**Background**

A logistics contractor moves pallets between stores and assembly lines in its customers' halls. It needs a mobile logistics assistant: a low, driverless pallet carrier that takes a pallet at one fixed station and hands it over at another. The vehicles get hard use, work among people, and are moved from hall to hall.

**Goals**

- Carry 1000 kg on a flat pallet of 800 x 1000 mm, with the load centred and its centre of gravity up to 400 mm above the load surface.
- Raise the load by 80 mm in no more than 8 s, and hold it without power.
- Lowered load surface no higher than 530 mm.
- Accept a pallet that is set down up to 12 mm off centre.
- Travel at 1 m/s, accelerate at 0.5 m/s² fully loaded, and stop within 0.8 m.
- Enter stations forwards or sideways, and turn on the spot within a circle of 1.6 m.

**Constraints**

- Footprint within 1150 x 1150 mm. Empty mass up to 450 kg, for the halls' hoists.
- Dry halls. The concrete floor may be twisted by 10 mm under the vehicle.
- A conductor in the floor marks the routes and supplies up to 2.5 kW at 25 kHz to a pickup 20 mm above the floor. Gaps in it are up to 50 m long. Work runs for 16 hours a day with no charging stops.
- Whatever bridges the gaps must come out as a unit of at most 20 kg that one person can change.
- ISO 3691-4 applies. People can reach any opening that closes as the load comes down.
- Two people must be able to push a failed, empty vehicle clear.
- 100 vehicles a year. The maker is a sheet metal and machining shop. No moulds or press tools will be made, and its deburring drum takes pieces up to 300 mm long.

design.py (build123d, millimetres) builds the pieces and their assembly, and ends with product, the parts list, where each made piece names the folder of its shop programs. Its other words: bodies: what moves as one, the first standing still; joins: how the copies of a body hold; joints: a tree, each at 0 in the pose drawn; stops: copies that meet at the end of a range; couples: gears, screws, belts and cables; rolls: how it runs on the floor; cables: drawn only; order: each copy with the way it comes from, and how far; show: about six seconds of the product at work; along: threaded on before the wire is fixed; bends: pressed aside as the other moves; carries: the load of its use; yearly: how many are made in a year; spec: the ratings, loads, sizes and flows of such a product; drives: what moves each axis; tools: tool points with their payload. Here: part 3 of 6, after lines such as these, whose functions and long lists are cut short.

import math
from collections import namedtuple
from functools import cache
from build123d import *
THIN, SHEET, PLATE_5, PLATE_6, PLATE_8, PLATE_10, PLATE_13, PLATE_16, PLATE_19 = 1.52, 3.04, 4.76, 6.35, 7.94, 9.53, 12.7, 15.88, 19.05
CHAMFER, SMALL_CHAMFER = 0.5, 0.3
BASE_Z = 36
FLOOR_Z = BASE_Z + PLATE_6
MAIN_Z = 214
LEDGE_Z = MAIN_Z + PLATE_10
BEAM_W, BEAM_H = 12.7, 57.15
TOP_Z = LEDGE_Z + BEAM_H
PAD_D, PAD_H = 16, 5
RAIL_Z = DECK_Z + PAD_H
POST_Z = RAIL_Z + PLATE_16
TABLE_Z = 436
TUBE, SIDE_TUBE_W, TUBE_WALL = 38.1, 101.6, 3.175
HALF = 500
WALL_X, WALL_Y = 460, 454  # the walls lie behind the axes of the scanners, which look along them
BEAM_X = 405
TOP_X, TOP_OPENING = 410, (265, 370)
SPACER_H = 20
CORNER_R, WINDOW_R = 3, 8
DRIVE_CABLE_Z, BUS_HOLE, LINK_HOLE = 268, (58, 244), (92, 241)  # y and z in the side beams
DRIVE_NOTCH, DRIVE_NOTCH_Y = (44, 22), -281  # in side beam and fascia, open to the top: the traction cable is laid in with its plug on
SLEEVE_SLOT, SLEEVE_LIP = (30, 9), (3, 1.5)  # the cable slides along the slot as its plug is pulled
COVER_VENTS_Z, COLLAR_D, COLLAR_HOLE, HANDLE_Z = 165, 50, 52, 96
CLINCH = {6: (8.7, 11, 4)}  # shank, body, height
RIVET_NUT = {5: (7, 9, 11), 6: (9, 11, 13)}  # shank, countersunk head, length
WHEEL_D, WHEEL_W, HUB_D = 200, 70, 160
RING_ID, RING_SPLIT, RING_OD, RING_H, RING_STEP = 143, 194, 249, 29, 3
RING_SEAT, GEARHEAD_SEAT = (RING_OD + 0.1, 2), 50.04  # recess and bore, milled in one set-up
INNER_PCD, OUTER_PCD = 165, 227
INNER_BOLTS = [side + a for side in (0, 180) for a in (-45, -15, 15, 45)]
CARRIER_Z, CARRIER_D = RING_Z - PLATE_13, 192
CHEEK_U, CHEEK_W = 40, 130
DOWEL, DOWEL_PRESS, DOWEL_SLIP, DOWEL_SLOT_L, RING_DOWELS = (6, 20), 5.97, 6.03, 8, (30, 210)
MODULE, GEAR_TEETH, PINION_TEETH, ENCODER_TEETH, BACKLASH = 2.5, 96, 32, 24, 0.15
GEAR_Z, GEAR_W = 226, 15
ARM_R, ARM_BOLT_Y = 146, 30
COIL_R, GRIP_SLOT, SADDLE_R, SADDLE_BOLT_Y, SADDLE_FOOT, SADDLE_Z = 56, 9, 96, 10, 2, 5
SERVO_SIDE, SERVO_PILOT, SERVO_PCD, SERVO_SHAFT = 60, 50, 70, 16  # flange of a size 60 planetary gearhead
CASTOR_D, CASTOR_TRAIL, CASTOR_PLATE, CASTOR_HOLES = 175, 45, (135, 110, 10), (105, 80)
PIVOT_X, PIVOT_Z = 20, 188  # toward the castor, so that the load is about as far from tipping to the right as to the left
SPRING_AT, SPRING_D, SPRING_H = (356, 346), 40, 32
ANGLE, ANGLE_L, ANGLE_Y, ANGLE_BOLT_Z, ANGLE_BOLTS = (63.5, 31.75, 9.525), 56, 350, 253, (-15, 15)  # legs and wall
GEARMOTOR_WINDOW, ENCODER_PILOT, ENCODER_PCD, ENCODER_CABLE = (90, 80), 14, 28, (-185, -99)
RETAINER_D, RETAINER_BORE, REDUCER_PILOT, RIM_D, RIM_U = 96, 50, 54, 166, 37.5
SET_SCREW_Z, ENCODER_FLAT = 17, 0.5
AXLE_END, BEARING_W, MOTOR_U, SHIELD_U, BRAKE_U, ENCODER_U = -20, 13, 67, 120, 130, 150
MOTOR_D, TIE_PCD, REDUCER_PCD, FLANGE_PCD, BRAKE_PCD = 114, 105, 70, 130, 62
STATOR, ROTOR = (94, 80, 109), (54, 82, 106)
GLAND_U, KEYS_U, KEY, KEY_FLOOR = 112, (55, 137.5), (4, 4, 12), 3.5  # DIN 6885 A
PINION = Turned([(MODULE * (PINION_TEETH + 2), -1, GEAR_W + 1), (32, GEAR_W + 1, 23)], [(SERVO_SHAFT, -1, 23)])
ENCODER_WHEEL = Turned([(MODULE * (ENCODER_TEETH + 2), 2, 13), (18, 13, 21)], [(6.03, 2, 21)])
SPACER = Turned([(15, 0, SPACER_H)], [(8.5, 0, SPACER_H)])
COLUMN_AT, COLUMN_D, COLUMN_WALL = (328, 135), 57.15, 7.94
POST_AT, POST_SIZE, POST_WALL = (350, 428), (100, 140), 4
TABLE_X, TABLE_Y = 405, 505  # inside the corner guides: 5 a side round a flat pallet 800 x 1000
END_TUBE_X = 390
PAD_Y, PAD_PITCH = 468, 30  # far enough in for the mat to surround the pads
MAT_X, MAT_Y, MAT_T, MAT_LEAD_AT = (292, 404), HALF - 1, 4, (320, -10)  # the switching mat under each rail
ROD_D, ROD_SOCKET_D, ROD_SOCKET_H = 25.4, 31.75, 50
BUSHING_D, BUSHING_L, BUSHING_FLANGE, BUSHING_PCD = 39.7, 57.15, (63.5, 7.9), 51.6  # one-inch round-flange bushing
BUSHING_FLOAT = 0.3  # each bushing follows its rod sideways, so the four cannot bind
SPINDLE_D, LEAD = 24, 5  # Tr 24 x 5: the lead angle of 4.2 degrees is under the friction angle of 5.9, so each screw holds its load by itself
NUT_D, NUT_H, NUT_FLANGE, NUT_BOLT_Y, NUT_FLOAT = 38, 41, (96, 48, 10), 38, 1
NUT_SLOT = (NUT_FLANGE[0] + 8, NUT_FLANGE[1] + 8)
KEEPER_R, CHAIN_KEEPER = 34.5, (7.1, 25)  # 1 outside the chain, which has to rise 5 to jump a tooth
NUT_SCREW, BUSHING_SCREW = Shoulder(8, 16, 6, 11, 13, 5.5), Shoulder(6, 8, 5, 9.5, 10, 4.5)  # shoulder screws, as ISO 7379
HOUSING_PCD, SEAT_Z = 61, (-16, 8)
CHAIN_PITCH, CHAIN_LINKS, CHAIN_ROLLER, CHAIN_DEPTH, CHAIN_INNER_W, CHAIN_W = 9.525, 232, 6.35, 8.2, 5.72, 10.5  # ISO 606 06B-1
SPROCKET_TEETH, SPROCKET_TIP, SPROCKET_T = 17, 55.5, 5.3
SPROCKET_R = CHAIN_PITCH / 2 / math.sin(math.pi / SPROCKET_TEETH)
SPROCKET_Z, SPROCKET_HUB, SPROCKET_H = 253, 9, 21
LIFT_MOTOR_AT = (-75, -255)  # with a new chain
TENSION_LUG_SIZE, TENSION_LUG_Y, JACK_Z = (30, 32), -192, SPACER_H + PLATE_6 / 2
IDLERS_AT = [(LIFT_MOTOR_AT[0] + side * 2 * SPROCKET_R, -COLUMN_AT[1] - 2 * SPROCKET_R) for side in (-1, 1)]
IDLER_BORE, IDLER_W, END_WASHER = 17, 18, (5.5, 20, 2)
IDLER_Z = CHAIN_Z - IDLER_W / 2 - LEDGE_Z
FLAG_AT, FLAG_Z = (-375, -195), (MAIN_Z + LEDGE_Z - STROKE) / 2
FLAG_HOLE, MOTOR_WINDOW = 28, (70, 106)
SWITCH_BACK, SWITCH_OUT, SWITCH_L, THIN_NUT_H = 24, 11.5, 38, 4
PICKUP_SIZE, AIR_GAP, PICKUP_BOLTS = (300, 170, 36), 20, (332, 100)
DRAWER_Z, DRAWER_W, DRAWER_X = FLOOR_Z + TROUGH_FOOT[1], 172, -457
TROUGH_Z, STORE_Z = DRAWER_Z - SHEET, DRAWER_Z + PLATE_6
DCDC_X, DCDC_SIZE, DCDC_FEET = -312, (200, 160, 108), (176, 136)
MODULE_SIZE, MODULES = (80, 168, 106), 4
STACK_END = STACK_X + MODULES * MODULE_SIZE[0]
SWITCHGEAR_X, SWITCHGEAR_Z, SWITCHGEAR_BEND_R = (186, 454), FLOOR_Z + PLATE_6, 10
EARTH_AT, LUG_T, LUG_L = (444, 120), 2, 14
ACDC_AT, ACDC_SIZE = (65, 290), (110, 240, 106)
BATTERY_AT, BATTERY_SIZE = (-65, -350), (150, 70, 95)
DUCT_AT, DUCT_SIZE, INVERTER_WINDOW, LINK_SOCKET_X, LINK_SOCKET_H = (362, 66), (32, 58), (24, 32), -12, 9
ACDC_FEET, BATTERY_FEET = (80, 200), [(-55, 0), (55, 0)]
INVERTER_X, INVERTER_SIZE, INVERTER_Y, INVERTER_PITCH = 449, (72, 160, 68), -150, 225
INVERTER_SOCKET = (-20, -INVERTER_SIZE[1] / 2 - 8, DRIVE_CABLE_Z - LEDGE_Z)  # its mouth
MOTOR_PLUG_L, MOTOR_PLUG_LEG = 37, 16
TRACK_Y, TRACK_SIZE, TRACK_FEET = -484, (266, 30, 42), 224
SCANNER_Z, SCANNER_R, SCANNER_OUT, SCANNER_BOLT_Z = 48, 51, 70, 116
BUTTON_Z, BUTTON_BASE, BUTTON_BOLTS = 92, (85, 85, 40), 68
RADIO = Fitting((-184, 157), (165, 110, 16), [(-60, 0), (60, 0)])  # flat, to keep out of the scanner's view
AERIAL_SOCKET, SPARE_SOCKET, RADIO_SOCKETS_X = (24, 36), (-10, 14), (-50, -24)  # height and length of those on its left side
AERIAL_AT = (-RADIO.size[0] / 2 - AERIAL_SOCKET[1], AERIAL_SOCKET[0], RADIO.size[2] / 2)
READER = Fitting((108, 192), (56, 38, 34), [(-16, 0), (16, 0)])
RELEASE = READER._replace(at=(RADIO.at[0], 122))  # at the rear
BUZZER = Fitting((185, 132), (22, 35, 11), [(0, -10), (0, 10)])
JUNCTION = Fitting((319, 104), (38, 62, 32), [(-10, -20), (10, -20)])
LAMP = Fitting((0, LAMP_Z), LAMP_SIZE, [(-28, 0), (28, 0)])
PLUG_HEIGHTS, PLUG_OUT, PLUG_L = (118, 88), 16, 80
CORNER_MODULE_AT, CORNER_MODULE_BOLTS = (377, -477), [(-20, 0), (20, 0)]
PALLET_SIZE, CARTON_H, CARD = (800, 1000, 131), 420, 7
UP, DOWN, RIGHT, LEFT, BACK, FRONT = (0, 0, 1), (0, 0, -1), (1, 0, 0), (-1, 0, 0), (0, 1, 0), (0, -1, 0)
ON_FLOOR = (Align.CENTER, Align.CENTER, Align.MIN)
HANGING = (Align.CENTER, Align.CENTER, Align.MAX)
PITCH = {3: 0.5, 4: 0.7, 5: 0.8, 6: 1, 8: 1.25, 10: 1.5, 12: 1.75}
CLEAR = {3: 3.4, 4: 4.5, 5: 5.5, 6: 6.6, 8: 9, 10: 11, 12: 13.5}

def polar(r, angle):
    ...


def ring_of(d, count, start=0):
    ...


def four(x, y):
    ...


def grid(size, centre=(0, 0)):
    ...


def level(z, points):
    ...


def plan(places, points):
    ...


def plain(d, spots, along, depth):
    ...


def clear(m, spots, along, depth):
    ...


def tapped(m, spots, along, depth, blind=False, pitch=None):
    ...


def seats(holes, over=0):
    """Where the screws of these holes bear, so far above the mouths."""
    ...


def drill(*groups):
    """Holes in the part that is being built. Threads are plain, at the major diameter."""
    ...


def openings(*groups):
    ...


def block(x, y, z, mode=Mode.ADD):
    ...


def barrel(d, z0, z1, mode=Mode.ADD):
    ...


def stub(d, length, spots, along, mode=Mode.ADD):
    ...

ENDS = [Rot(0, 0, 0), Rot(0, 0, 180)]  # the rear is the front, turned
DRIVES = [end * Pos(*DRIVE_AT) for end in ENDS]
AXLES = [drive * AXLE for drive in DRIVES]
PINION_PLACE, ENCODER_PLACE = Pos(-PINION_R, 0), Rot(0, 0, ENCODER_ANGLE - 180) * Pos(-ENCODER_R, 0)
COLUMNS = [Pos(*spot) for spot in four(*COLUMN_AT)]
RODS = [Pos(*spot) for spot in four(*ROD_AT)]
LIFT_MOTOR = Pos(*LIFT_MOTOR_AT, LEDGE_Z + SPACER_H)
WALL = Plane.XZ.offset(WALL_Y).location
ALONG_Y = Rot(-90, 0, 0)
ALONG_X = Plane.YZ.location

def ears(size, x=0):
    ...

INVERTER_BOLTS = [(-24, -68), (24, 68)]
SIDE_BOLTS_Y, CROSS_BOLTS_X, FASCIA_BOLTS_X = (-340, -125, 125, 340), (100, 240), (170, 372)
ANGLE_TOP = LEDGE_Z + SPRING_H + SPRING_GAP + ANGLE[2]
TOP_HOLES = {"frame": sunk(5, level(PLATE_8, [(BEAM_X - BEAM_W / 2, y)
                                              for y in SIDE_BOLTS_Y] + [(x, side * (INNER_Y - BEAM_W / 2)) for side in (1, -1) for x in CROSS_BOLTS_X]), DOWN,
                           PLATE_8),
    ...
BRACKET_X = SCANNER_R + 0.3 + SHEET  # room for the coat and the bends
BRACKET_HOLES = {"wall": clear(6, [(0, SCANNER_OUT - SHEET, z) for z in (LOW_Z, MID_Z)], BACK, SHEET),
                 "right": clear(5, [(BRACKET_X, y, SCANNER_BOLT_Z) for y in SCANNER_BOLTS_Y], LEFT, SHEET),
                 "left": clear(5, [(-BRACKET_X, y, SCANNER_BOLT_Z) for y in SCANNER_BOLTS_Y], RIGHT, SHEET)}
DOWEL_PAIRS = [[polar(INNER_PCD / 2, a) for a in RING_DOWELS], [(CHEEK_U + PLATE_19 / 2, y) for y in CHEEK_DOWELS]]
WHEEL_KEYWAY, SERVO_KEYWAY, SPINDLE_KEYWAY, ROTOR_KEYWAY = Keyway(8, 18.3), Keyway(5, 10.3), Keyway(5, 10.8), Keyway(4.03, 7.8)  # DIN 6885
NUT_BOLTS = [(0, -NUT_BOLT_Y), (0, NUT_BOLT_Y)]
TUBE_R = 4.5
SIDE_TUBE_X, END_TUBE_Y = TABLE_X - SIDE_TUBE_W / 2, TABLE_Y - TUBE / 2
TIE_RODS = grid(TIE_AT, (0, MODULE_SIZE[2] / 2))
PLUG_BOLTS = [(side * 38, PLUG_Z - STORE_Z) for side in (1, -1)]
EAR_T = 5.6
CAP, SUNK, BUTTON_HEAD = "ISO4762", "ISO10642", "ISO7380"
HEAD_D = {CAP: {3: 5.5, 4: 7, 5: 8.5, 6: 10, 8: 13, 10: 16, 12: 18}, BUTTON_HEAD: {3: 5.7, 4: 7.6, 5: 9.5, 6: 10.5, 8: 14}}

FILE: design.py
SCREWS = {  # class 10.9; those of the drives, castors, rocker and lift are set with medium threadlocker
    "Pickup screw": (CAP, 6, 20), "Floor screw": (BUTTON_HEAD, 6, 16), "Switchgear screw": (BUTTON_HEAD, 5, 12), "Trough screw": (SUNK, 5, 16),
    "Base screw": (SUNK, 6, 16), "Pivot screw": (CAP, 8, 20), "Rib screw": (CAP, 8, 20), "Angle screw": (SUNK, 8, 25), "Rocker stop screw": (CAP, 8, 30),
    "Drive plate screw": (CAP, 12, 20), "Axle screw": (SUNK, 6, 25),
    "Keeper screw": (BUTTON_HEAD, 6, 16), "Ring screw": (SUNK, 8, 25), "Gear screw": (SUNK, 8, 70), "Cheek screw": (CAP, 10, 25),
    "Reducer screw": (CAP, 6, 25), "Flange screw": (CAP, 6, 20), "Motor screw": (CAP, 5, 80), "Brake screw": (CAP, 4, 30), "Encoder screw": (CAP, 3, 8),
    "Gearhead screw": (SUNK, 5, 16), "Angle encoder screw": (SUNK, 3, 16), "Shaft screw": (BUTTON_HEAD, 5, 12), "Spacer screw": (CAP, 8, 35),
    "Stop screw": (BUTTON_HEAD, 8, 20), "Saddle screw": (CAP, 4, 8), "Castor screw": (CAP, 12, 30), "Housing screw": (CAP, 5, 20),
    "Idler screw": (CAP, 12, 25), "Rod screw": (CAP, 10, 25), "Disc screw": (BUTTON_HEAD, 8, 20), "Chain guide screw": (CAP, 5, 16),
    "Guard screw": (SUNK, 5, 12), "Flag screw": (SUNK, 6, 25), "Switch screw": (CAP, 5, 10), "Tie screw": (CAP, 10, 140), "Slot screw": (CAP, 8, 40),
    "Table screw": (SUNK, 5, 16), "Guide screw": (BUTTON_HEAD, 6, 16), "Top screw": (SUNK, 5, 16), "Deck screw": (SUNK, 5, 12),
    "Panel screw": (BUTTON_HEAD, 6, 12), "Cover screw": (BUTTON_HEAD, 6, 16), "Fascia screw": (BUTTON_HEAD, 5, 12), "Channel screw": (BUTTON_HEAD, 6, 35),
    "Scanner screw": (BUTTON_HEAD, 5, 10), "Fitting screw": (BUTTON_HEAD, 4, 10), "Corner module screw": (SUNK, 4, 16), "Light screw": (CAP, 4, 45),
    "Lens screw": (BUTTON_HEAD, 3, 8), "Board screw": (CAP, 3, 6), "Inverter screw": (CAP, 5, 70), "Control screw": (CAP, 4, 12),
    "Device screw": (CAP, 4, 10), "Earth screw": (BUTTON_HEAD, 5, 8), "Drawer screw": (SUNK, 5, 16), "Lock screw": (CAP, 6, 16), "Plug screw": (CAP, 4, 12),
    "Button screw": (BUTTON_HEAD, 4, 10), "Front screw": (BUTTON_HEAD, 4, 10), "Reset screw": (BUTTON_HEAD, 4, 10), "Bracket screw": (BUTTON_HEAD, 6, 16)}


@cache
def make_screw(standard, d, length):
    with BuildPart() as screw:
        if standard == SUNK:
            profile, top = [(d / 2, -0.62 * d), (1.12 * d, 0), (0, 0)], 0
        else:
            r, top = HEAD_D[standard][d] / 2, d if standard == CAP else 0.55 * d
            profile = [(d / 2, 0), (r, 0), *([(r, 0.9 * top), (0.9 * r, top)] if standard == CAP else [(r, 0.15 * top), (0.8 * r, 0.6 * top), (0.45 * r, top)]),
                       (0, top)]
        with BuildSketch(Plane.XZ):
            Polygon((0, -length), (0.4 * d, -length), (d / 2, 0.1 * d - length), *profile, align=None)
        revolve(axis=Axis.Z)
        with BuildSketch(Plane.XY.offset(top)):
            RegularPolygon((0.46 if standard == CAP else 0.35) * d, 6)
        extrude(amount=-0.4 * d, mode=Mode.SUBTRACT)
    return screw.part


@cache
def make_set_screw(d, length):
    with BuildPart() as screw:
        barrel(d, -length, 0)
        chamfer(screw.edges().sort_by(Axis.Z)[0], 0.12 * d)
        with BuildSketch():
            RegularPolygon(d / 4, 6, major_radius=False)
        extrude(amount=-0.78 * d, mode=Mode.SUBTRACT)
    return screw.part


def screws(name, places, *groups, over=0):
    """The screws of that name in these holes, at each place of the piece that has them."""
    return [place * seat * make_screw(*SCREWS[name]) for place in places for holes in groups for seat in seats(holes, over)]


@cache
def make_ring(bore, outside, width):
    """A washer, a seal, a pad or a ring of a bearing."""
    with BuildPart() as ring:
        barrel(outside, 0, width)
        if bore:
            barrel(bore, 0, width, Mode.SUBTRACT)
    return ring.part


@cache
def make_race(bore, outside, width, seat):
    """A ring of a bearing; its seat, 0 the bore or 1 the outside, has a lead-in."""
    with BuildPart() as race:
        add(make_ring(bore, outside, width))
        chamfer(race.edges().filter_by(GeomType.CIRCLE).group_by(SortBy.RADIUS)[seat], CHAMFER)
    return race.part


@cache
def make_tapping_screw():
    with BuildPart() as screw:
        barrel(2.9, -9.5, 0)
        barrel(5.5, 0, 2.4)
    return screw.part


TIE_ROD_L, TIE_ROD_OUT = 360, 10.5


@cache
def make_tie_rod():
    with BuildPart() as rod:
        barrel(6, -TIE_ROD_L, 0)
    return rod.part


@cache
def make_lock_nut():
    with BuildPart() as nut:
        with BuildSketch():
            RegularPolygon(5, 6, major_radius=False)
        extrude(amount=5.2)
        barrel(9.4, 5.2, 7)
        barrel(6, 0, 7, Mode.SUBTRACT)
    return nut.part


JACK_L, M8_FLATS, M8_HEAD_H, M8_NUT_H = 60, 13, 5.3, 6.8


@cache
def make_jack_screw():
    with BuildPart() as screw:
        with BuildSketch():
            RegularPolygon(M8_FLATS / 2, 6, major_radius=False)
        extrude(amount=M8_HEAD_H)
        barrel(8, -JACK_L, 0)
        chamfer(screw.edges().sort_by(Axis.Z)[0], 0.6)
    return screw.part


@cache
def make_jack_nut():
    with BuildPart() as nut:
        with BuildSketch():
            RegularPolygon(M8_FLATS / 2, 6, major_radius=False)
            Circle(4, mode=Mode.SUBTRACT)
        extrude(amount=M8_NUT_H)
    return nut.part


@cache
def make_standoff(height):
    with BuildPart() as standoff:
        with BuildSketch():
            RegularPolygon(2.75, 6, major_radius=False)
        extrude(amount=height)
        barrel(3, -6, 0)
        barrel(3, height - 7, height, Mode.SUBTRACT)
    return standoff.part


@cache
def make_clinch_standoff(d, height):
    with BuildPart() as standoff:
        barrel(d, 0, height)
        barrel(5, 0, height, Mode.SUBTRACT)
    return standoff.part


@cache
def make_dowel():
    with BuildPart() as dowel:
        barrel(DOWEL[0], 0, DOWEL[1])
        chamfer(dowel.edges().filter_by(GeomType.CIRCLE), 0.6)
    return dowel.part


@cache
def make_parallel_key():
    with BuildPart() as parallel_key:
        with BuildSketch(Plane.YZ):
            SlotOverall(KEY[2], KEY[0], rotation=90)
        extrude(amount=KEY[1])
    return parallel_key.part


@cache
def make_shoulder_screw(size):
    with BuildPart() as screw:
        barrel(size.m, -size.thread, 0)
        barrel(size.d, 0, size.length)
        barrel(size.head, size.length, size.length + size.head_h)
        with BuildSketch(Plane.XY.offset(size.length + size.head_h)):
            RegularPolygon(size.d / 4, 6, major_radius=False)
        extrude(amount=-0.6 * size.head_h, mode=Mode.SUBTRACT)
    return screw.part


@cache
def make_rocker_spring():
    """A hollow polyurethane buffer spring, pushed on a spacer. It meets its bracket only beyond the rocker's free swing, and gives 4 to the hard stop."""
    with BuildPart() as spring:
        barrel(SPRING_D, 0, SPRING_H)
        fillet(spring.edges().sort_by(Axis.Z)[-1], 3)
        barrel(SPACER.outside[0][0] - 0.2, 0, SPRING_H, Mode.SUBTRACT)
    return spring.part


@cache
def make_eye_bolt():  # DIN 580 M12; the four lift the empty vehicle on a spreader
    with BuildPart() as eye:
        barrel(30, 0, 10)
        barrel(12, -20.5, 0)
        with Locations((0, 0, 28)):
            Torus(21, 6, rotation=(90, 0, 0))
    return eye.part


M12_FLATS, M12_NUT_H = 18, 10.8


@cache
def make_eye_nut():
    """It holds the eye in line, clear of the inverter beside it."""
    with BuildPart() as nut:
        with BuildSketch():
            RegularPolygon(M12_FLATS / 2, 6, major_radius=False)
            Circle(6, mode=Mode.SUBTRACT)
        extrude(amount=M12_NUT_H)
    return nut.part


@cache
def make_gland():
    with BuildPart() as gland:
        with BuildSketch():
            RegularPolygon(9.5, 6, major_radius=False)
        extrude(amount=3.5)
        barrel(16, -8, 0)
        barrel(15.2, 3.5, 5.5)
        barrel(21.2, 5.5, 25)
        fillet(gland.edges().sort_by(Axis.Z)[-1], 3)
        barrel(7, -8, 25, Mode.SUBTRACT)
    return gland.part


@cache
def make_thin_nut(m, flats):
    with BuildPart() as nut:
        with BuildSketch():
            RegularPolygon(flats / 2, 6, major_radius=False)
            Circle(m / 2, mode=Mode.SUBTRACT)
        extrude(amount=-THIN_NUT_H)
    return nut.part


@cache
def make_grommet(hole, bore, length):  # without its retaining lip
    with BuildPart() as grommet:
        barrel(hole + 0.2, -length, 0)
        barrel(hole + 4, 0, 1.5)
        if bore:
            barrel(bore, -length, 1.5, Mode.SUBTRACT)
    return grommet.part


@cache
def make_duct_grommet():
    with BuildPart() as grommet:
        for grow, z0, z1, mode in ((0.1, -PLATE_10, 0, Mode.ADD), (2, 0, 1.5, Mode.ADD), (-1.5, -PLATE_10, 1.5, Mode.SUBTRACT)):
            with BuildSketch(Plane.XY.offset(z0)):
                RectangleRounded(DUCT_SIZE[0] + 2 * grow, DUCT_SIZE[1] + 2 * grow, WINDOW_R + grow)
            extrude(amount=z1 - z0, mode=mode)
    return grommet.part


@cache
def make_drive_sleeve():  # without its slit and its membrane
    """Its lips straddle side beam and fascia, and the top plate shuts it in."""
    (width, height), (rim, lip), wall = DRIVE_NOTCH, SLEEVE_LIP, BEAM_W + SHEET
    with BuildPart() as sleeve:
        block((0, wall), (-width / 2 - 0.1, width / 2 + 0.1), (-height, 0))
        for x in (-lip, wall):
            block((x, x + lip), (-width / 2 - rim, width / 2 + rim), (-height - rim, 0))
        with BuildSketch(Plane.YZ.offset(-lip)), Locations((0, DRIVE_CABLE_Z - TOP_Z)):
            SlotOverall(*SLEEVE_SLOT)
        extrude(amount=wall + 2 * lip, mode=Mode.SUBTRACT)
    return sleeve.part


@cache
def make_clinch_nut(m):
    shank, body, height = CLINCH[m]
    with BuildPart() as nut:
        barrel(body, 0, height)
        barrel(shank, -0.9, 0)
        barrel(m, -0.9, height, Mode.SUBTRACT)
    return nut.part


@cache
def make_rivet_nut(m):  # without the bulge that setting raises behind the wall
    shank, head, length = RIVET_NUT[m]
    with BuildPart() as nut:
        barrel(shank, -length, 0)
        Cone(shank / 2, head / 2, (head - shank) / 2, align=HANGING)
        barrel(m, -length, 0, Mode.SUBTRACT)
        barrel(m + 0.4, -TUBE_WALL, 0, Mode.SUBTRACT)
    return nut.part


@cache
def make_weld_nut():  # DIN 929 M12
    with BuildPart() as nut:
        with BuildSketch():
            RegularPolygon(9.5, 6, major_radius=False)
        extrude(amount=10)
        barrel(14.8, -1.2, 0)
        barrel(12, -1.2, 10, Mode.SUBTRACT)
    return nut.part


@cache
def make_cable_saddle():
    with BuildPart() as saddle:
        Box(10, 2 * SADDLE_BOLT_Y + 9, SADDLE_FOOT, align=ON_FLOOR)
        Box(10, 12, SADDLE_Z, align=ON_FLOOR)
        stub(12, 10, [(-5, 0, SADDLE_Z)], RIGHT)
        stub(8, 10, [(-5, 0, SADDLE_Z)], RIGHT, Mode.SUBTRACT)
        Box(10, 12, 2, align=HANGING, mode=Mode.SUBTRACT)
        drill(clear(4, level(SADDLE_FOOT, [(0, -SADDLE_BOLT_Y), (0, SADDLE_BOLT_Y)]), DOWN, SADDLE_FOOT))
    return saddle.part


@cache
def make_cable_holder(size, wall):
    """A wire saddle or a length of trunking, stuck on by its underside."""
    width, length, height = size
    with BuildPart() as holder:
        with BuildSketch(Plane.XZ), Locations((0, height / 2)):
            RectangleRounded(width, height, wall)
            Rectangle(width - 2 * wall, height - 2 * wall, mode=Mode.SUBTRACT)
        extrude(amount=length / 2, both=True)
    return holder.part


@cache
def make_earth_lug():
    with BuildPart() as lug:
        with BuildSketch():
            Circle(5)
            Rectangle(5, LUG_L, align=(Align.CENTER, Align.MIN))
            Circle(2.65, mode=Mode.SUBTRACT)
        extrude(amount=LUG_T)
    return lug.part


@cache
def make_tube_cap():
    with BuildPart() as cap:
        with BuildSketch():
            RectangleRounded(TUBE, TUBE, TUBE_R)
        extrude(amount=TABLE_X - END_TUBE_X - 4)
        with BuildSketch():
            RectangleRounded(TUBE - 2 * TUBE_WALL + 0.06, TUBE - 2 * TUBE_WALL + 0.06, TUBE_R - TUBE_WALL + 0.1)
        extrude(amount=-14)
        Box(TUBE - 11, TUBE - 11, 14, align=HANGING, mode=Mode.SUBTRACT)
    return cap.part


# ================================================================ bought units of the running gear
OUTER_RING_H = RING_H + RING_SEAT[1]
OUTER_RING_HOLES = tapped(8, level(OUTER_RING_H, ring_of(OUTER_PCD, 8, 22.5)), DOWN, 20)


@cache
def make_slewing_outer_ring():
    with BuildPart() as ring:
        barrel(RING_OD, 0, OUTER_RING_H)
        chamfer(ring.edges().sort_by(Axis.Z)[-1], CHAMFER)
        barrel(RING_SPLIT + 0.2, 0, OUTER_RING_H, Mode.SUBTRACT)
        with Locations((0, 0, (RING_H - RING_STEP) / 2)):
            Torus(RING_SPLIT / 2, 6.1, mode=Mode.SUBTRACT)
        drill(OUTER_RING_HOLES)
    return ring.part


RING_DOWEL_HOLES = plain(DOWEL_PRESS, level(0, DOWEL_PAIRS[0]), UP, DOWEL[1] / 2 + 2)


@cache
def make_slewing_inner_ring():
    with BuildPart() as ring:
        barrel(RING_SPLIT, 0, RING_H)
        barrel(RING_ID, 0, RING_H, Mode.SUBTRACT)
        with Locations((0, 0, (RING_H + RING_STEP) / 2)):  # the row of balls
            Torus(RING_SPLIT / 2, 6)
        drill(clear(8, level(RING_H, [polar(INNER_PCD / 2, a) for a in INNER_BOLTS]), DOWN, RING_H), RING_DOWEL_HOLES)
    return ring.part


@cache
def make_tyre():
    with BuildPart() as tyre:
        barrel(WHEEL_D, -WHEEL_W / 2, WHEEL_W / 2)
        barrel(HUB_D, -WHEEL_W / 2, WHEEL_W / 2, Mode.SUBTRACT)
        chamfer(tyre.edges().filter_by(GeomType.CIRCLE).group_by(SortBy.RADIUS)[0], 2 * CHAMFER)
        fillet(tyre.edges().filter_by(GeomType.CIRCLE).group_by(SortBy.RADIUS)[-1], 6)
    return tyre.part


def key(keyway, z0, z1):
    block((0, keyway.to - 0.3), (0.02 - keyway.w / 2, keyway.w / 2 - 0.02), (z0, z1))


REDUCER_HOLES = tapped(6, level(-12, ring_of(REDUCER_PCD, 4, 45)), UP, 16)


@cache
def make_reducer_case():
    with BuildPart() as case:
        barrel(80, -12, 60)
        barrel(REDUCER_PILOT - 0.04, AXLE_END, -12)
        for d, z0, z1 in ((47, AXLE_END, -13), (30.1, -13, -2), (62.1, -2, 14), (12.1, 14, 38), (24.1, 38, 60), (32.1, 40, 47)):
            barrel(d, z0, z1, Mode.SUBTRACT)
        drill(REDUCER_HOLES)
    return case.part


@cache
def make_reducer_output():
    with BuildPart() as output:
        barrel(29.98, -62, -1.9)
        barrel(62, -1.9, 13.9)
        barrel(12.1, 2, 14, Mode.SUBTRACT)
        key(WHEEL_KEYWAY, -60, -36)
    return output.part


@cache
def make_reducer_input():
    with BuildPart() as sun:
        barrel(12, 2.1, 38.1)
        barrel(24, 38.1, 62)
        barrel(32, 40.1, 46.9)
        barrel(12, 44, 62, Mode.SUBTRACT)
        block((0, ROTOR_KEYWAY.to), (-ROTOR_KEYWAY.w / 2, ROTOR_KEYWAY.w / 2), (44, 62), Mode.SUBTRACT)
    return sun.part


@cache
def make_stator():
    d, z0, z1 = STATOR
    with BuildPart() as stator:
        barrel(d - 0.04, z0, z1 - 4)
        barrel(d - 8, z1 - 4, z1)
        barrel(ROTOR[0] + 1.4, z0, z1, Mode.SUBTRACT)
        with BuildSketch(Plane.XY.offset(z0)), PolarLocations(ROTOR[0] / 2 + 7, 12, 15):
            Rectangle(16, 2)
        extrude(amount=z1 - z0, mode=Mode.SUBTRACT)
    return stator.part


BRAKE_HOLES = tapped(3, level(ENCODER_U, ring_of(38, 2, 90)), DOWN, 8)
BRAKE_BOLTS = clear(4, level(ENCODER_U, ring_of(BRAKE_PCD, 3)), DOWN, ENCODER_U - BRAKE_U)


@cache
def make_brake():
    with BuildPart() as brake:
        barrel(72, BRAKE_U, ENCODER_U)
        barrel(22, BRAKE_U, ENCODER_U, Mode.SUBTRACT)
        barrel(52.2, BRAKE_U + 2, BRAKE_U + 7, Mode.SUBTRACT)
        drill(BRAKE_BOLTS, BRAKE_HOLES)
    return brake.part

@cache
def make_brake_disc():
    with BuildPart() as disc:
        barrel(52, BRAKE_U + 2.2, BRAKE_U + 6.8)
        barrel(20, BRAKE_U + 1, BRAKE_U + 14)
        barrel(12, BRAKE_U, ENCODER_U, Mode.SUBTRACT)
        block((0, ROTOR_KEYWAY.to), (-ROTOR_KEYWAY.w / 2, ROTOR_KEYWAY.w / 2), (BRAKE_U, ENCODER_U), Mode.SUBTRACT)
    return disc.part


@cache
def make_motor_encoder():
    with BuildPart() as encoder:
        barrel(46, ENCODER_U, ENCODER_U + 3)
        barrel(30, ENCODER_U + 3, ENCODER_U + 9.5)
        barrel(24.4, ENCODER_U, ENCODER_U + 8, Mode.SUBTRACT)
        drill(clear(3, BRAKE_HOLES.spots, UP, 3))
    return encoder.part


ELBOW_Z, ELBOW_L = 8, 15


@cache
def make_motor_gland():
    """The motor is built with its cable; the plug is at the inverter."""
    with BuildPart() as gland:
        barrel(12, -8, 0)
        barrel(15, 0, 15)
        stub(13, ELBOW_L, [(0, 0, ELBOW_Z)], LEFT)
        stub(8, ELBOW_L, [(0, 0, ELBOW_Z)], LEFT, Mode.SUBTRACT)
        barrel(9, -8, ELBOW_Z + 5, Mode.SUBTRACT)
    return gland.part


GEARHEAD_HOLES = tapped(5, level(0, ring_of(SERVO_PCD, 4, 45)), DOWN, 12)
SERVO_PLUG = (38, -102)


@cache
def make_gearmotor(motor_length):
    """Planetary gearhead, servo motor, brake if it has one, and encoder, hanging from the flange."""
    with BuildPart() as gearmotor:
        for z0, z1 in ((-14, 0), (-80, -62), (-62 - motor_length, -81)):
            with BuildSketch(Plane.XY.offset(z0)) as section:
                Rectangle(SERVO_SIDE, SERVO_SIDE)
                chamfer(section.vertices(), 3 if z1 == 0 else 6)
            extrude(amount=z1 - z0)
        barrel(SERVO_SIDE - 2, -81, -14)
        barrel(52, -80 - motor_length, -62 - motor_length)
        barrel(SERVO_PILOT, 0, 3)
        block((-SERVO_PLUG[0] - 8, -SERVO_SIDE / 2), (-9, 9), (SERVO_PLUG[1] - 24, SERVO_PLUG[1] - 6))
        stub(14, 6, [(-SERVO_PLUG[0], 0, SERVO_PLUG[1])], DOWN)
        barrel(20.1, -30, 3, Mode.SUBTRACT)
        barrel(40.1, -45, -30, Mode.SUBTRACT)
        drill(GEARHEAD_HOLES)
    return gearmotor.part


@cache
def make_gearmotor_shaft(shoulder, end):
    with BuildPart() as shaft:
        barrel(40, -44.9, -30.1)
        barrel(20, -30.1, shoulder)
        barrel(SERVO_SHAFT - 0.02, shoulder, end)
        key(SERVO_KEYWAY, shoulder + 2, end - 2)
        barrel(5, end - 13, end, Mode.SUBTRACT)
    return shaft.part


STEERING_SHAFT = (GEAR_Z + PINION.inside[0][1] - MAIN_Z, GEAR_Z + PINION.inside[0][2] - MAIN_Z)
LIFT_SHAFT = (SPROCKET_Z - LEDGE_Z - SPACER_H, SPROCKET_Z + SPROCKET_H - LEDGE_Z - SPACER_H)
ANGLE_ENCODER_HOLES = tapped(3, level(0, ring_of(ENCODER_PCD, 3)), DOWN, 9)


@cache
def make_angle_encoder():
    with BuildPart() as encoder:
        barrel(38, -38, 0)
        barrel(ENCODER_PILOT - 0.2, 0, 3)
        barrel(6.1, -14, 3, Mode.SUBTRACT)
        barrel(24.1, -20, -14, Mode.SUBTRACT)
        drill(ANGLE_ENCODER_HOLES)
    return encoder.part


@cache
def make_angle_encoder_shaft():
    end = GEAR_Z + ENCODER_WHEEL.inside[0][2] - MAIN_Z
    with BuildPart() as shaft:
        barrel(24, -19.9, -14.1)
        barrel(6, -14.1, end)
        block((3 - ENCODER_FLAT, 3), (-3, 3), (end - 10, end), Mode.SUBTRACT)
    return shaft.part


CASTOR_PLATE_HOLES = clear(12, level(-CASTOR_PLATE[2], grid(CASTOR_HOLES)), UP, CASTOR_PLATE[2])


@cache
def make_castor_plate():
    with BuildPart() as plate:
        with BuildSketch():
            RectangleRounded(*CASTOR_PLATE[:2], 10)
        extrude(amount=-CASTOR_PLATE[2])
        barrel(96, -24, -CASTOR_PLATE[2])
        barrel(70.1, -24, -18, Mode.SUBTRACT)
        barrel(80.1, -18, -12, Mode.SUBTRACT)
        drill(CASTOR_PLATE_HOLES)
    return plate.part


@cache
def make_castor_fork():
    axle = (CASTOR_TRAIL, CASTOR_D / 2 - MAIN_Z)
    with BuildPart() as fork:
        barrel(80, -17.9, -12.1)
        barrel(70, -24.1, -17.9)
        barrel(100, -32, -24.1)
        for x in (-37, 31):
            with BuildSketch(Plane.YZ.offset(x)):
                Polygon((-32, -30), (axle[0] - 20, axle[1] - 12), (axle[0] + 23, axle[1] + 4), (32, -30), align=None)
                with Locations(axle):
                    Circle(23.5)
            extrude(amount=6)
        stub(20, 86, [(-43, *axle)], RIGHT)
    return fork.part


@cache
def make_castor_wheel():
    with BuildPart() as wheel:
        barrel(CASTOR_D, -25, 25)
        fillet(wheel.edges().filter_by(GeomType.CIRCLE), 6)
        barrel(135, -25, -8, Mode.SUBTRACT)
        barrel(135, 8, 25, Mode.SUBTRACT)
        barrel(60, -30.8, 30.8)
        barrel(20.06, -31, 31, Mode.SUBTRACT)
    return wheel.part


# ================================================================ bought units of the lift
SPINDLE_END, LOCKNUT_H = SEAT_Z[0] - 14, 12


@cache
def make_lead_screw():  # without its thread
    shoulder = SPROCKET_Z + SPROCKET_H - LEDGE_Z
    with BuildPart() as spindle:
        barrel(17, SPINDLE_END, shoulder)
        chamfer(spindle.edges().sort_by(Axis.Z)[0], 2 * CHAMFER)
        barrel(SPINDLE_D, shoulder, TABLE_Z - 10 - LEDGE_Z)
        key(SPINDLE_KEYWAY, shoulder - 24, shoulder - 3)
    return spindle.part


LEAD_NUT_HOLES = tapped(NUT_SCREW.m, level(0, NUT_BOLTS), DOWN, NUT_FLANGE[2])


@cache
def make_lead_nut():
    """The rail lies on its flange. Two shoulder screws keep it from turning and let it float sideways, so only the rods guide the table."""
    with BuildPart() as nut:
        barrel(NUT_D, 0, NUT_H)
        chamfer(nut.edges().sort_by(Axis.Z)[-1], 4 * CHAMFER)
        with BuildSketch():
            SlotOverall(*NUT_FLANGE[:2], rotation=90)
        extrude(amount=-NUT_FLANGE[2])
        barrel(SPINDLE_D + 0.06, -NUT_FLANGE[2], NUT_H, Mode.SUBTRACT)
        drill(LEAD_NUT_HOLES)
    return nut.part


@cache
def make_spindle_nut():
    with BuildPart() as nut:
        barrel(28, -LOCKNUT_H, -1)
        barrel(24, -1, 0)
        barrel(17, -LOCKNUT_H, 0, Mode.SUBTRACT)
        with Locations((0, 0, -LOCKNUT_H)), PolarLocations(14, 4):
            Box(4, 4, 8, align=ON_FLOOR, mode=Mode.SUBTRACT)
    return nut.part


SPROCKET_BOSS = 2 * SPROCKET_R - CHAIN_DEPTH - 0.04


def sprocket_teeth(z):
    with BuildSketch(Plane.XY.offset(z)) as teeth:
        Circle(SPROCKET_TIP / 2)
        with PolarLocations(SPROCKET_R, SPROCKET_TEETH):
            Circle(CHAIN_ROLLER / 2 + 0.05, mode=Mode.SUBTRACT)
            Polygon((-1.2, -2.9), (3, -5), (3, 5), (-1.2, 2.9), align=None, mode=Mode.SUBTRACT)
    return teeth.sketch


@cache
def make_sprocket(bore, keyway, hub):
    with BuildPart() as wheel:
        barrel(SPROCKET_BOSS, 0, SPROCKET_H)
        extrude(sprocket_teeth(SPROCKET_H / 2), amount=SPROCKET_T / 2, both=True)
        if hub:
            barrel(35, -hub, 0)
        barrel(bore, -hub, SPROCKET_H, Mode.SUBTRACT)
        block((0, keyway.to), (-keyway.w / 2, keyway.w / 2), (-hub, SPROCKET_H), Mode.SUBTRACT)
    return wheel.part


def chain_loop(out):
    """The chain's run round the four screws and, between the idlers, round the motor; so far outside its pitch line."""
    r = SPROCKET_R + out
    with BuildSketch() as loop:
        RectangleRounded(2 * (COLUMN_AT[0] + r), 2 * (COLUMN_AT[1] + r), r)
        with Locations(LIFT_MOTOR_AT):
            Rectangle(2 * r, -LIFT_MOTOR_AT[1], align=(Align.CENTER, Align.MIN))
            Circle(r)
        fillet([v for v in loop.vertices() if abs(v.Y + COLUMN_AT[1] + r) < 0.01 and abs(v.X - LIFT_MOTOR_AT[0]) < r + 1], SPROCKET_R - out)
    return loop.sketch


@cache
def make_chain():  # the link plates as two bands, and rollers on the free runs only
    runs = chain_loop(0).edges().filter_by(GeomType.LINE)
    rollers = [run.position_at(0.5) + run.tangent_at(0.5) * k * CHAIN_PITCH
               for run in runs for half in [int(run.length / 2 / CHAIN_PITCH) - 2] for k in range(-half, half + 1)]
    with BuildPart() as chain:
        extrude(chain_loop(CHAIN_DEPTH / 2), amount=CHAIN_W / 2, both=True)
        extrude(chain_loop(-CHAIN_DEPTH / 2), amount=CHAIN_W / 2, both=True, mode=Mode.SUBTRACT)
        Box(2 * HALF, 2 * HALF, CHAIN_INNER_W, mode=Mode.SUBTRACT)
        with Locations(*rollers):
            Cylinder(CHAIN_ROLLER / 2, CHAIN_INNER_W)
    return chain.part


@cache
def make_idler_sleeve():
    """The inner ring of the idler's bearing, with the row of balls."""
    with BuildPart() as sleeve:
        barrel(23, 0, IDLER_W)
        barrel(30, 4, IDLER_W - 4)
        barrel(IDLER_BORE, 0, IDLER_W, Mode.SUBTRACT)
    return sleeve.part


@cache
def make_idler_sprocket():
    with BuildPart() as wheel:
        barrel(SPROCKET_BOSS, 1, IDLER_W - 1)
        extrude(sprocket_teeth(IDLER_W / 2), amount=SPROCKET_T / 2, both=True)
        barrel(25, 0, IDLER_W, Mode.SUBTRACT)
        barrel(30.06, 3.95, IDLER_W - 3.95, Mode.SUBTRACT)
    return wheel.part


BUSHING_BOLTS = plain(BUSHING_SCREW.d + 2 * BUSHING_FLOAT, level(0, ring_of(BUSHING_PCD, 4)), UP, BUSHING_FLANGE[1])


@cache
def make_ball_bushing():
    with BuildPart() as bushing:
        barrel(BUSHING_D, 0, BUSHING_L)
        barrel(BUSHING_FLANGE[0], 0, BUSHING_FLANGE[1])
        barrel(ROD_D + 0.04, 0, BUSHING_L, Mode.SUBTRACT)
        drill(BUSHING_BOLTS)
    return bushing.part


PADS = [(POST_AT[0] + k * PAD_PITCH, y) for y in (-PAD_Y, PAD_Y) for k in (-1, 0, 1)]


@cache
def make_switching_mat():
    """A rail that comes down on a finger presses the finger on the mat: the lift stops within 1 and rises again. Lowered, the rail is 1 above it."""
    with BuildPart() as mat:
        with BuildSketch():
            with Locations((sum(MAT_X) / 2, 0)):
                RectangleRounded(MAT_X[1] - MAT_X[0], 2 * MAT_Y, CORNER_R)
            with Locations(*COLUMNS[:2]):
                SlotOverall(*NUT_SLOT, rotation=90, mode=Mode.SUBTRACT)
            openings((ROD_D + 2, RODS[:2]), (FLAG_HOLE + 6, plan(ENDS[1:], [FLAG_AT])), (PAD_D + 2, PADS))
            for x, y, _ in TOP_HOLES["frame"].spots[:len(SIDE_BOLTS_Y)]:
                SlotCenterPoint((TOP_X, y), (x, y), TOP_HOLES["frame"].sink + 2, mode=Mode.SUBTRACT)
        extrude(amount=MAT_T)
    return mat.part


@cache
def make_limit_switch():
    with BuildPart() as switch:
        barrel(12, -SWITCH_OUT, SWITCH_L - SWITCH_OUT)
    return switch.part


# ================================================================ bought units of the supply and the controls
@cache
def make_pickup():
    with BuildPart() as pickup:
        with BuildSketch():
            RectangleRounded(*PICKUP_SIZE[:2], 8)
        extrude(amount=PICKUP_SIZE[2])
        with BuildSketch(Plane.XY.offset(BASE_Z - AIR_GAP)):
            RectangleRounded(PICKUP_BOLTS[0] + 26, PICKUP_BOLTS[1] + 24, 8)
        extrude(amount=-6)
        drill(clear(6, level(BASE_Z - AIR_GAP, grid(PICKUP_BOLTS)), DOWN, 6))
    return pickup.part


ACDC_HOLES = tapped(6, level(0, grid(ACDC_FEET)), UP, 14)
ACDC_PLUGS, ACDC_PLUG_L = {"pickup": (45, 8), "link": (-5, 48), "controls": (-35, 68), "data": (20, 78)}, 18


@cache
def make_acdc_converter():
    width, length, height = ACDC_SIZE
    with BuildPart() as converter:
        Box(*ACDC_SIZE, align=ON_FLOOR)
        fillet(converter.edges().filter_by(Axis.Z), 5)
        with Locations((width / 2 + 13, 0, 4)), GridLocations(0, 13, 1, 17):
            Box(26, 3, height - 12, align=ON_FLOOR)
        stub(15, ACDC_PLUG_L, [(x, -length / 2, z) for x, z in ACDC_PLUGS.values()], FRONT)
        drill(ACDC_HOLES)
    return converter.part


BATTERY_HOLES = tapped(6, level(0, BATTERY_FEET), UP, 14)


@cache
def make_battery():
    with BuildPart() as battery:
        Box(*BATTERY_SIZE, align=ON_FLOOR)
        fillet(battery.edges().filter_by(Axis.Z), 4)
        stub(16, 12, [(-BATTERY_AT[0], 0, BATTERY_SIZE[2])], UP)
        drill(BATTERY_HOLES)
    return battery.part


DCDC_HOLES = tapped(5, level(0, grid(DCDC_FEET)), UP, 14)
TERMINAL_H, TERMINAL_Y = 14, 30


@cache
def make_dcdc_converter():
    length, width, height = DCDC_SIZE
    with BuildPart() as converter:
        block((-length / 2, length / 2), (-width / 2, width / 2), (32, height))
        fillet(converter.edges().filter_by(Axis.Z), 6)
        with Locations((0, 0, 5)), GridLocations(13, 0, 12, 1):  # fins, facing the trough's slots
            Box(3, width, 27, align=ON_FLOOR)
        stub(16, 32, level(0, grid(DCDC_FEET)), UP)
        block((length / 2 - 34, length / 2 - 8), (-TERMINAL_Y - 12, TERMINAL_Y + 12), (height, height + TERMINAL_H))
        drill(DCDC_HOLES)
    return converter.part


@cache
def make_capacitor_module():
    length, width, height = MODULE_SIZE
    with BuildPart() as module:
        with BuildSketch(Plane.YZ):
            with Locations((0, height / 2)):
                RectangleRounded(width, height, 6)
            with Locations((0, height)), GridLocations(24, 0, 5, 1):  # the cells show through the housing
                Circle(3, mode=Mode.SUBTRACT)
            with Locations(*TIE_RODS):
                Circle(CLEAR[6] / 2, mode=Mode.SUBTRACT)
        extrude(amount=length / 2, both=True)
        with Locations((0, TERMINAL_Y, height - 3), (0, -TERMINAL_Y, height - 3)):
            Box(24, 20, TERMINAL_H + 5, align=ON_FLOOR)
    return module.part


PLUG_GAP = SWITCHGEAR_X[0] - STACK_END - PLATE_10
SOCKET_HOLES = tapped(4, [(y, 0, PLUG_GAP) for y, _ in PLUG_BOLTS], DOWN, 10)


@cache
def make_drawer_plug():
    with BuildPart() as plug:
        Box(90, 34, 5, align=ON_FLOOR)
        Box(62, 34, 20, align=ON_FLOOR)
        Box(50, 22, PLUG_GAP - 8, align=ON_FLOOR)
        chamfer(plug.edges().group_by(Axis.Z)[-1], 2)
        drill(clear(4, [(y, 0, 5) for y, _ in PLUG_BOLTS], DOWN, 5))
    return plug.part


@cache
def make_drawer_socket():
    """Its funnel gathers the plug from 5 aside, and its insert floats in the frame to follow."""
    with BuildPart() as socket:
        block((-45, 45), (-17, 17), (PLUG_GAP - 10, PLUG_GAP))
        block((-31, 31), (-17, 17), (21, PLUG_GAP))
        Box(50.4, 22.4, PLUG_GAP - 7.5, align=ON_FLOOR, mode=Mode.SUBTRACT)
        chamfer(socket.faces().sort_by(Axis.Z)[0].inner_wires()[0].edges(), 3)
        drill(SOCKET_HOLES)
    return socket.part


@cache
def make_eared_case(size, foot=EAR_T):
    """A case with a screw ear at each end and a recessed label field."""
    length, width, height = size
    with BuildPart() as case:
        Box(*size, align=ON_FLOOR)
        chamfer(case.edges().group_by(Axis.Z)[-1], 2)
        Box(length + 24, 18, foot, align=ON_FLOOR)
        block((-0.3 * length, 0.3 * length), (-0.3 * width, 0.3 * width), (height - 1, height), Mode.SUBTRACT)
        drill(clear(4, level(foot, ears(size)), DOWN, foot))
    return case.part


SWITCHGEAR_SIZE = {"Disconnect": (80, 54, 96), "Contactor": (80, 45, 88), "Precharge unit": (80, 36, 60)}


@cache
def make_disconnect():
    face, z = SWITCHGEAR_SIZE["Disconnect"][1] / 2, HANDLE_Z - SWITCHGEAR_Z
    with BuildPart() as disconnect:
        add(make_eared_case(SWITCHGEAR_SIZE["Disconnect"]))
        stub(COLLAR_D, 8, [(0, -face, z)], FRONT)
        block((-6, 6), (-face - 20, -face), (z - 22, z + 22))  # rotary handle, outside the cover
    return disconnect.part


# ================================================================ bought fittings on the outside
INVERTER_PLUG = (INVERTER_SIZE[0] / 2 + 8, 55, 36)


@cache
def make_inverter():
    width, length, height = INVERTER_SIZE
    with BuildPart() as inverter:
        Box(*INVERTER_SIZE, align=ON_FLOOR)
        chamfer(inverter.edges().group_by(Axis.Z)[-1], 3)
        with Locations((0, 0, height)), GridLocations(10, 0, 5, 1):  # cooling grooves
            Box(4, length - 50, 8, mode=Mode.SUBTRACT)
        for side in (1, -1):
            block((width / 2, INVERTER_PLUG[0] + 6), (side * INVERTER_PLUG[1] - 8, side * INVERTER_PLUG[1] + 8), (14, INVERTER_PLUG[2]))
        stub(15, 8, [INVERTER_SOCKET], BACK)
        block((LINK_SOCKET_X - 8, LINK_SOCKET_X + 8), (-12, 12), (-LINK_SOCKET_H, 0))  # socket for the link
        stub(10, 6, level(height, INVERTER_BOLTS), DOWN, Mode.SUBTRACT)
        drill(clear(5, level(height, INVERTER_BOLTS), DOWN, height))
    return inverter.part


@cache
def make_motor_plug():
    with BuildPart() as plug:
        stub(18, MOTOR_PLUG_L + 8, [(0, 0, 0)], FRONT)
        stub(14, MOTOR_PLUG_LEG, [(0, -MOTOR_PLUG_L, 0)], DOWN)
    return plug.part


@cache
def make_slab(width, height, depth):
    """A window, a display or a terminal strip on a unit's face."""
    with BuildPart() as slab:
        with BuildSketch():
            RectangleRounded(width, height, 2)
        extrude(amount=depth)
    return slab.part


SCANNER_HOLES = [holes._replace(d=5, pitch=PITCH[5], depth=10, spots=[tuple(Vector(p) + Vector(holes.along) * (BRACKET_X - SCANNER_R)) for p in holes.spots])
                 for holes in (BRACKET_HOLES["right"], BRACKET_HOLES["left"])]
SCANNER_BACK, SCANNER_NECK = 54, 88
SCANNER_PLUG, SCANNER_PLUG_AT = (46, 32, 2), (26, 80)


def scanner_plan():
    with BuildSketch() as outline:
        Circle(SCANNER_R)
        with Locations((0, SCANNER_BACK)):
            Rectangle(2 * SCANNER_R, SCANNER_BACK, align=(Align.CENTER, Align.MAX))
            Rectangle(2 * SCANNER_R, 10, align=(Align.CENTER, Align.MIN), mode=Mode.SUBTRACT)
    return outline.sketch


@cache
def make_scanner():
    with BuildPart() as scanner:
        with BuildSketch(Plane.XY.offset(SCANNER_Z + 5)):
            add(scanner_plan())
        extrude(amount=SCANNER_NECK - 5)
        with BuildSketch(Plane.YZ.offset(SCANNER_R)), Locations(SCANNER_PLUG_AT):  # cover of the system plug
            RectangleRounded(*SCANNER_PLUG[:2], CORNER_R)
        extrude(amount=SCANNER_PLUG[2])
        drill(*SCANNER_HOLES)
    return scanner.part


@cache
def make_scanner_foot():
    with BuildPart() as foot:
        extrude(scanner_plan(), amount=5)
        chamfer(foot.edges().group_by(Axis.Z)[0], 2)
    return foot.part


@cache
def make_scanner_hood():
    with BuildPart() as hood:
        with BuildSketch(Plane.XZ):
            Polygon((0, 0), (48, 0), (46, 6), (35, 8), (46, 48), (47, 50), (47, 61), (44, 64), (0, 64), align=None)
        revolve(axis=Axis.Z)
    return hood.part


BUTTON_HOLES = tapped(4, level(0, grid((BUTTON_BOLTS, BUTTON_BOLTS))), UP, 10)


@cache
def make_button_base():
    with BuildPart() as base:
        with BuildSketch():
            RectangleRounded(*BUTTON_BASE[:2], 8)
        extrude(amount=BUTTON_BASE[2])
        chamfer(base.edges().group_by(Axis.Z)[-1], 3)
        lid_screws = level(BUTTON_BASE[2], grid((BUTTON_BOLTS, BUTTON_BOLTS)))
        stub(9, 3, lid_screws, DOWN, Mode.SUBTRACT)
        stub(7, 3, lid_screws, DOWN)
        with Locations(*lid_screws):
            Box(7, 1.2, 1.5, align=HANGING, mode=Mode.SUBTRACT)
        drill(BUTTON_HOLES)
    return base.part


@cache
def make_button_cap():
    with BuildPart() as cap:
        with BuildSketch(Plane.XZ):
            with BuildLine():
                Polyline((0, 54), (0, 0), (25, 0), (25, 4), (45, 4))
                ThreePointArc((45, 4), (35, 38), (0, 54))
            make_face()
        revolve(axis=Axis.Z)
    return cap.part


def fitting_holes(fitting):
    return tapped(4, level(0, fitting.bolts), UP, 10)


@cache
def make_radio():
    width, height, depth = RADIO.size
    with BuildPart() as radio:
        with BuildSketch():
            RectangleRounded(width, height, 6)
        extrude(amount=depth)
        fillet(radio.edges().group_by(Axis.Z)[-1], 3)
        block((width / 2 - 1, width / 2 + 20), (-height / 2 + 4, height / 2 - 2), (0, 4))
        block((width / 2 + 10, width / 2 + 20), (-height / 2 + 4, height / 2 - 2), (4, depth - 2))
        stub(13, 10, [(x, -height / 2, depth / 2) for x in RADIO_SOCKETS_X], FRONT)
        for y, length in (AERIAL_SOCKET, SPARE_SOCKET):
            stub(9, length, [(-width / 2, y, depth / 2)], LEFT)
        stub(15, 22, [AERIAL_AT], RIGHT)  # coupling nut
        drill(fitting_holes(RADIO))
    return radio.part


@cache
def make_aerial():
    with BuildPart() as aerial:
        barrel(14, 0, 50)
        fillet(aerial.edges().sort_by(Axis.Z)[-1], 4)
    return aerial.part


@cache
def make_fitting(name):
    fitting = {"reader": READER, "buzzer": BUZZER, "junction": JUNCTION, "release": RELEASE}[name]
    with BuildPart() as case:
        with BuildSketch():
            RectangleRounded(*fitting.size[:2], 3)
        extrude(amount=fitting.size[2])
        chamfer(case.edges().group_by(Axis.Z)[-1], 1.5)
        if fitting is READER:
            stub(14, 27, [(fitting.size[0] / 2, -10, PLUG_OUT)], RIGHT)
        drill(fitting_holes(fitting))
    return case.part


@cache
def make_reset_button():
    with BuildPart() as button:
        add(make_fitting("reader"))
        barrel(22, READER.size[2], READER.size[2] + 4)
    return button.part


@cache
def make_brake_release():
    with BuildPart() as switch:
        add(make_fitting("release"))
        barrel(22, RELEASE.size[2], RELEASE.size[2] + 4)
        block((-1, 1), (-5, 5), (RELEASE.size[2], RELEASE.size[2] + 4), Mode.SUBTRACT)  # for the key
    return switch.part


@cache
def make_round_plug():
    with BuildPart() as plug:
        barrel(23, 0, 24)
        barrel(19, 24, 30)
        barrel(22, 30, PLUG_L - 16)
        with Locations((0, 0, PLUG_L - 16)):
            Cone(10, 7, 16, align=ON_FLOOR)
    return plug.part


TRACK_HOLES = tapped(6, level(0, [(-TRACK_FEET / 2, 0), (TRACK_FEET / 2, 0)]), UP, 14)


@cache
def make_track_sensor():
    with BuildPart() as sensor:
        Box(*TRACK_SIZE, align=ON_FLOOR)
        chamfer(sensor.edges().filter_by(Axis.X).group_by(Axis.Z)[-1], 2)
        with GridLocations(96, 0, 2, 1):
            Box(88, TRACK_SIZE[1], 12, align=ON_FLOOR, mode=Mode.SUBTRACT)
        drill(TRACK_HOLES)
    return sensor.part


CORNER_MODULE_HOLES = tapped(4, level(0, CORNER_MODULE_BOLTS), DOWN, 10)


@cache
def make_corner_module():
    with BuildPart() as module:
        Box(68, 34, 44, align=HANGING)
        block((34, 108), (-8, 19), (-7, 0))
        block((-10, 6), (6, 17), (-56, -44))
        block((-22, 15), (-3, 19), (-88, -54))
        drill(CORNER_MODULE_HOLES)
    return module.part


@cache
def make_pallet():
    width, length, height = PALLET_SIZE
    with BuildPart() as pallet:
        with GridLocations((width - 90) / 2, 0, 3, 1):
            Box(90, length, 21, align=ON_FLOOR)
        with Locations((0, 0, 21)), GridLocations((width - 90) / 2, (length - 90) / 2, 3, 3):
            Box(90, 90, 70, align=ON_FLOOR)
        with Locations((0, 0, 91)), GridLocations(0, (length - 90) / 2, 1, 3):
            Box(width, 90, 19, align=ON_FLOOR)
        with Locations((0, 0, 110)), GridLocations((width - 90) / 4, 0, 5, 1):
            Box(90, length, height - 110, align=ON_FLOOR)
    return pallet.part


@cache
def make_carton():
    width, length, _ = PALLET_SIZE
    with BuildPart() as carton:
        Box(width, length, CARTON_H, align=ON_FLOOR)
        fillet(carton.edges().filter_by(Axis.Z), 6)
        block((CARD - width / 2, width / 2 - CARD), (CARD - length / 2, length / 2 - CARD), (CARD, CARTON_H - CARD), Mode.SUBTRACT)
        block((-1.5, 1.5), (CARD - length / 2, length / 2 - CARD), (CARTON_H - CARD, CARTON_H), Mode.SUBTRACT)  # between the flaps
    return carton.part


# ================================================================ assembly
HERE = [Location()]
TROUGH = Pos(0, 0, TROUGH_Z) * ALONG_X
DRAWER = Pos(0, 0, DRAWER_Z)
SWITCHGEAR = Pos(0, 0, FLOOR_Z) * Plane.XZ.location
BASE, MAIN = Pos(0, 0, BASE_Z), Pos(0, 0, MAIN_Z)
PIVOT = Pos(PIVOT_X, 0, PIVOT_Z)
CARRIERS = [drive * Pos(0, 0, CARRIER_Z) for drive in DRIVES]
CHEEKS = [axle * Pos(0, 0, CHEEK_U) for axle in AXLES]
SPRING_BRACKETS = [Pos(side * (BEAM_X - BEAM_W), ANGLE_Y, ANGLE_TOP) * turn for side, turn in ((1, Rot(0, 180, 0)), (-1, Rot(180, 0, 0)))]
GEARS = [drive * Pos(0, 0, GEAR_Z) for drive in DRIVES]
PINIONS = [drive * PINION_PLACE * Rot(0, 0, 180 / PINION_TEETH) for drive in DRIVES]
ENCODER_WHEELS = [drive * ENCODER_PLACE * Rot(0, 0, 180 / ENCODER_TEETH) for drive in DRIVES]
ARMS = [drive * Pos(ARM_R, 0, LEDGE_Z + SPACER_H) for drive in DRIVES]
IDLERS = [Pos(*spot, LEDGE_Z) for spot in IDLERS_AT]
SHAFT_ENDS = [*[pinion * Pos(0, 0, MAIN_Z + STEERING_SHAFT[1]) for pinion in PINIONS], LIFT_MOTOR * Pos(0, 0, LIFT_SHAFT[1]),
              *[idler * Pos(0, 0, IDLER_Z + IDLER_W) for idler in IDLERS]]
TENSION_LUG = Pos(LIFT_MOTOR_AT[0], TENSION_LUG_Y + PLATE_13, LEDGE_Z) * Plane.XZ.location
JACK = Pos(LIFT_MOTOR_AT[0], 0, LEDGE_Z + JACK_Z) * ALONG_Y
SPINDLES = [column * Pos(0, 0, LEDGE_Z) for column in COLUMNS]
TOP_PLATES = [end * Pos(0, 0, TOP_Z) for end in ENDS]
GUARD_AXES = [end * Pos(COLUMN_AT[0], side * COLUMN_AT[1], TOP_Z) for end in ENDS for side in (-1, 1)]
GUARDS = [axis * place for axis, place in zip(GUARD_AXES, [Rot(180, 0, 0), Pos(0, 0, -PLATE_5)] * 2)]
CHAIN_KEEPERS = [axis * Pos(*polar(KEEPER_R, angle)) * Rot(180, 0, 0) for axis, angle in zip(GUARD_AXES, (-45, 45) * 2)]
POSTS = [Pos(x, y, POST_Z) * ENDS[y > 0] for x, y in four(*POST_AT)]
RAILS = [end * Pos(0, 0, RAIL_Z) for end in ENDS]
WALLS = [end * WALL for end in ENDS]
CHANNELS = [wall * Rot(0, 0, 90) for wall in WALLS]
LAMPS = [wall * Pos(*LAMP.at) for wall in WALLS]
SIDE_COVERS = [end * Pos(WALL_X, 0) * ALONG_X for end in ENDS]
CORNER_MODULES = [end * Pos(*CORNER_MODULE_AT, MAIN_Z) for end in ENDS]
SIDE_TUBES = [end * Pos(SIDE_TUBE_X, 0, TABLE_Z + TUBE / 2) for end in ENDS]
END_TUBES = [end * Pos(0, -END_TUBE_Y, TABLE_Z + TUBE / 2) for end in ENDS]
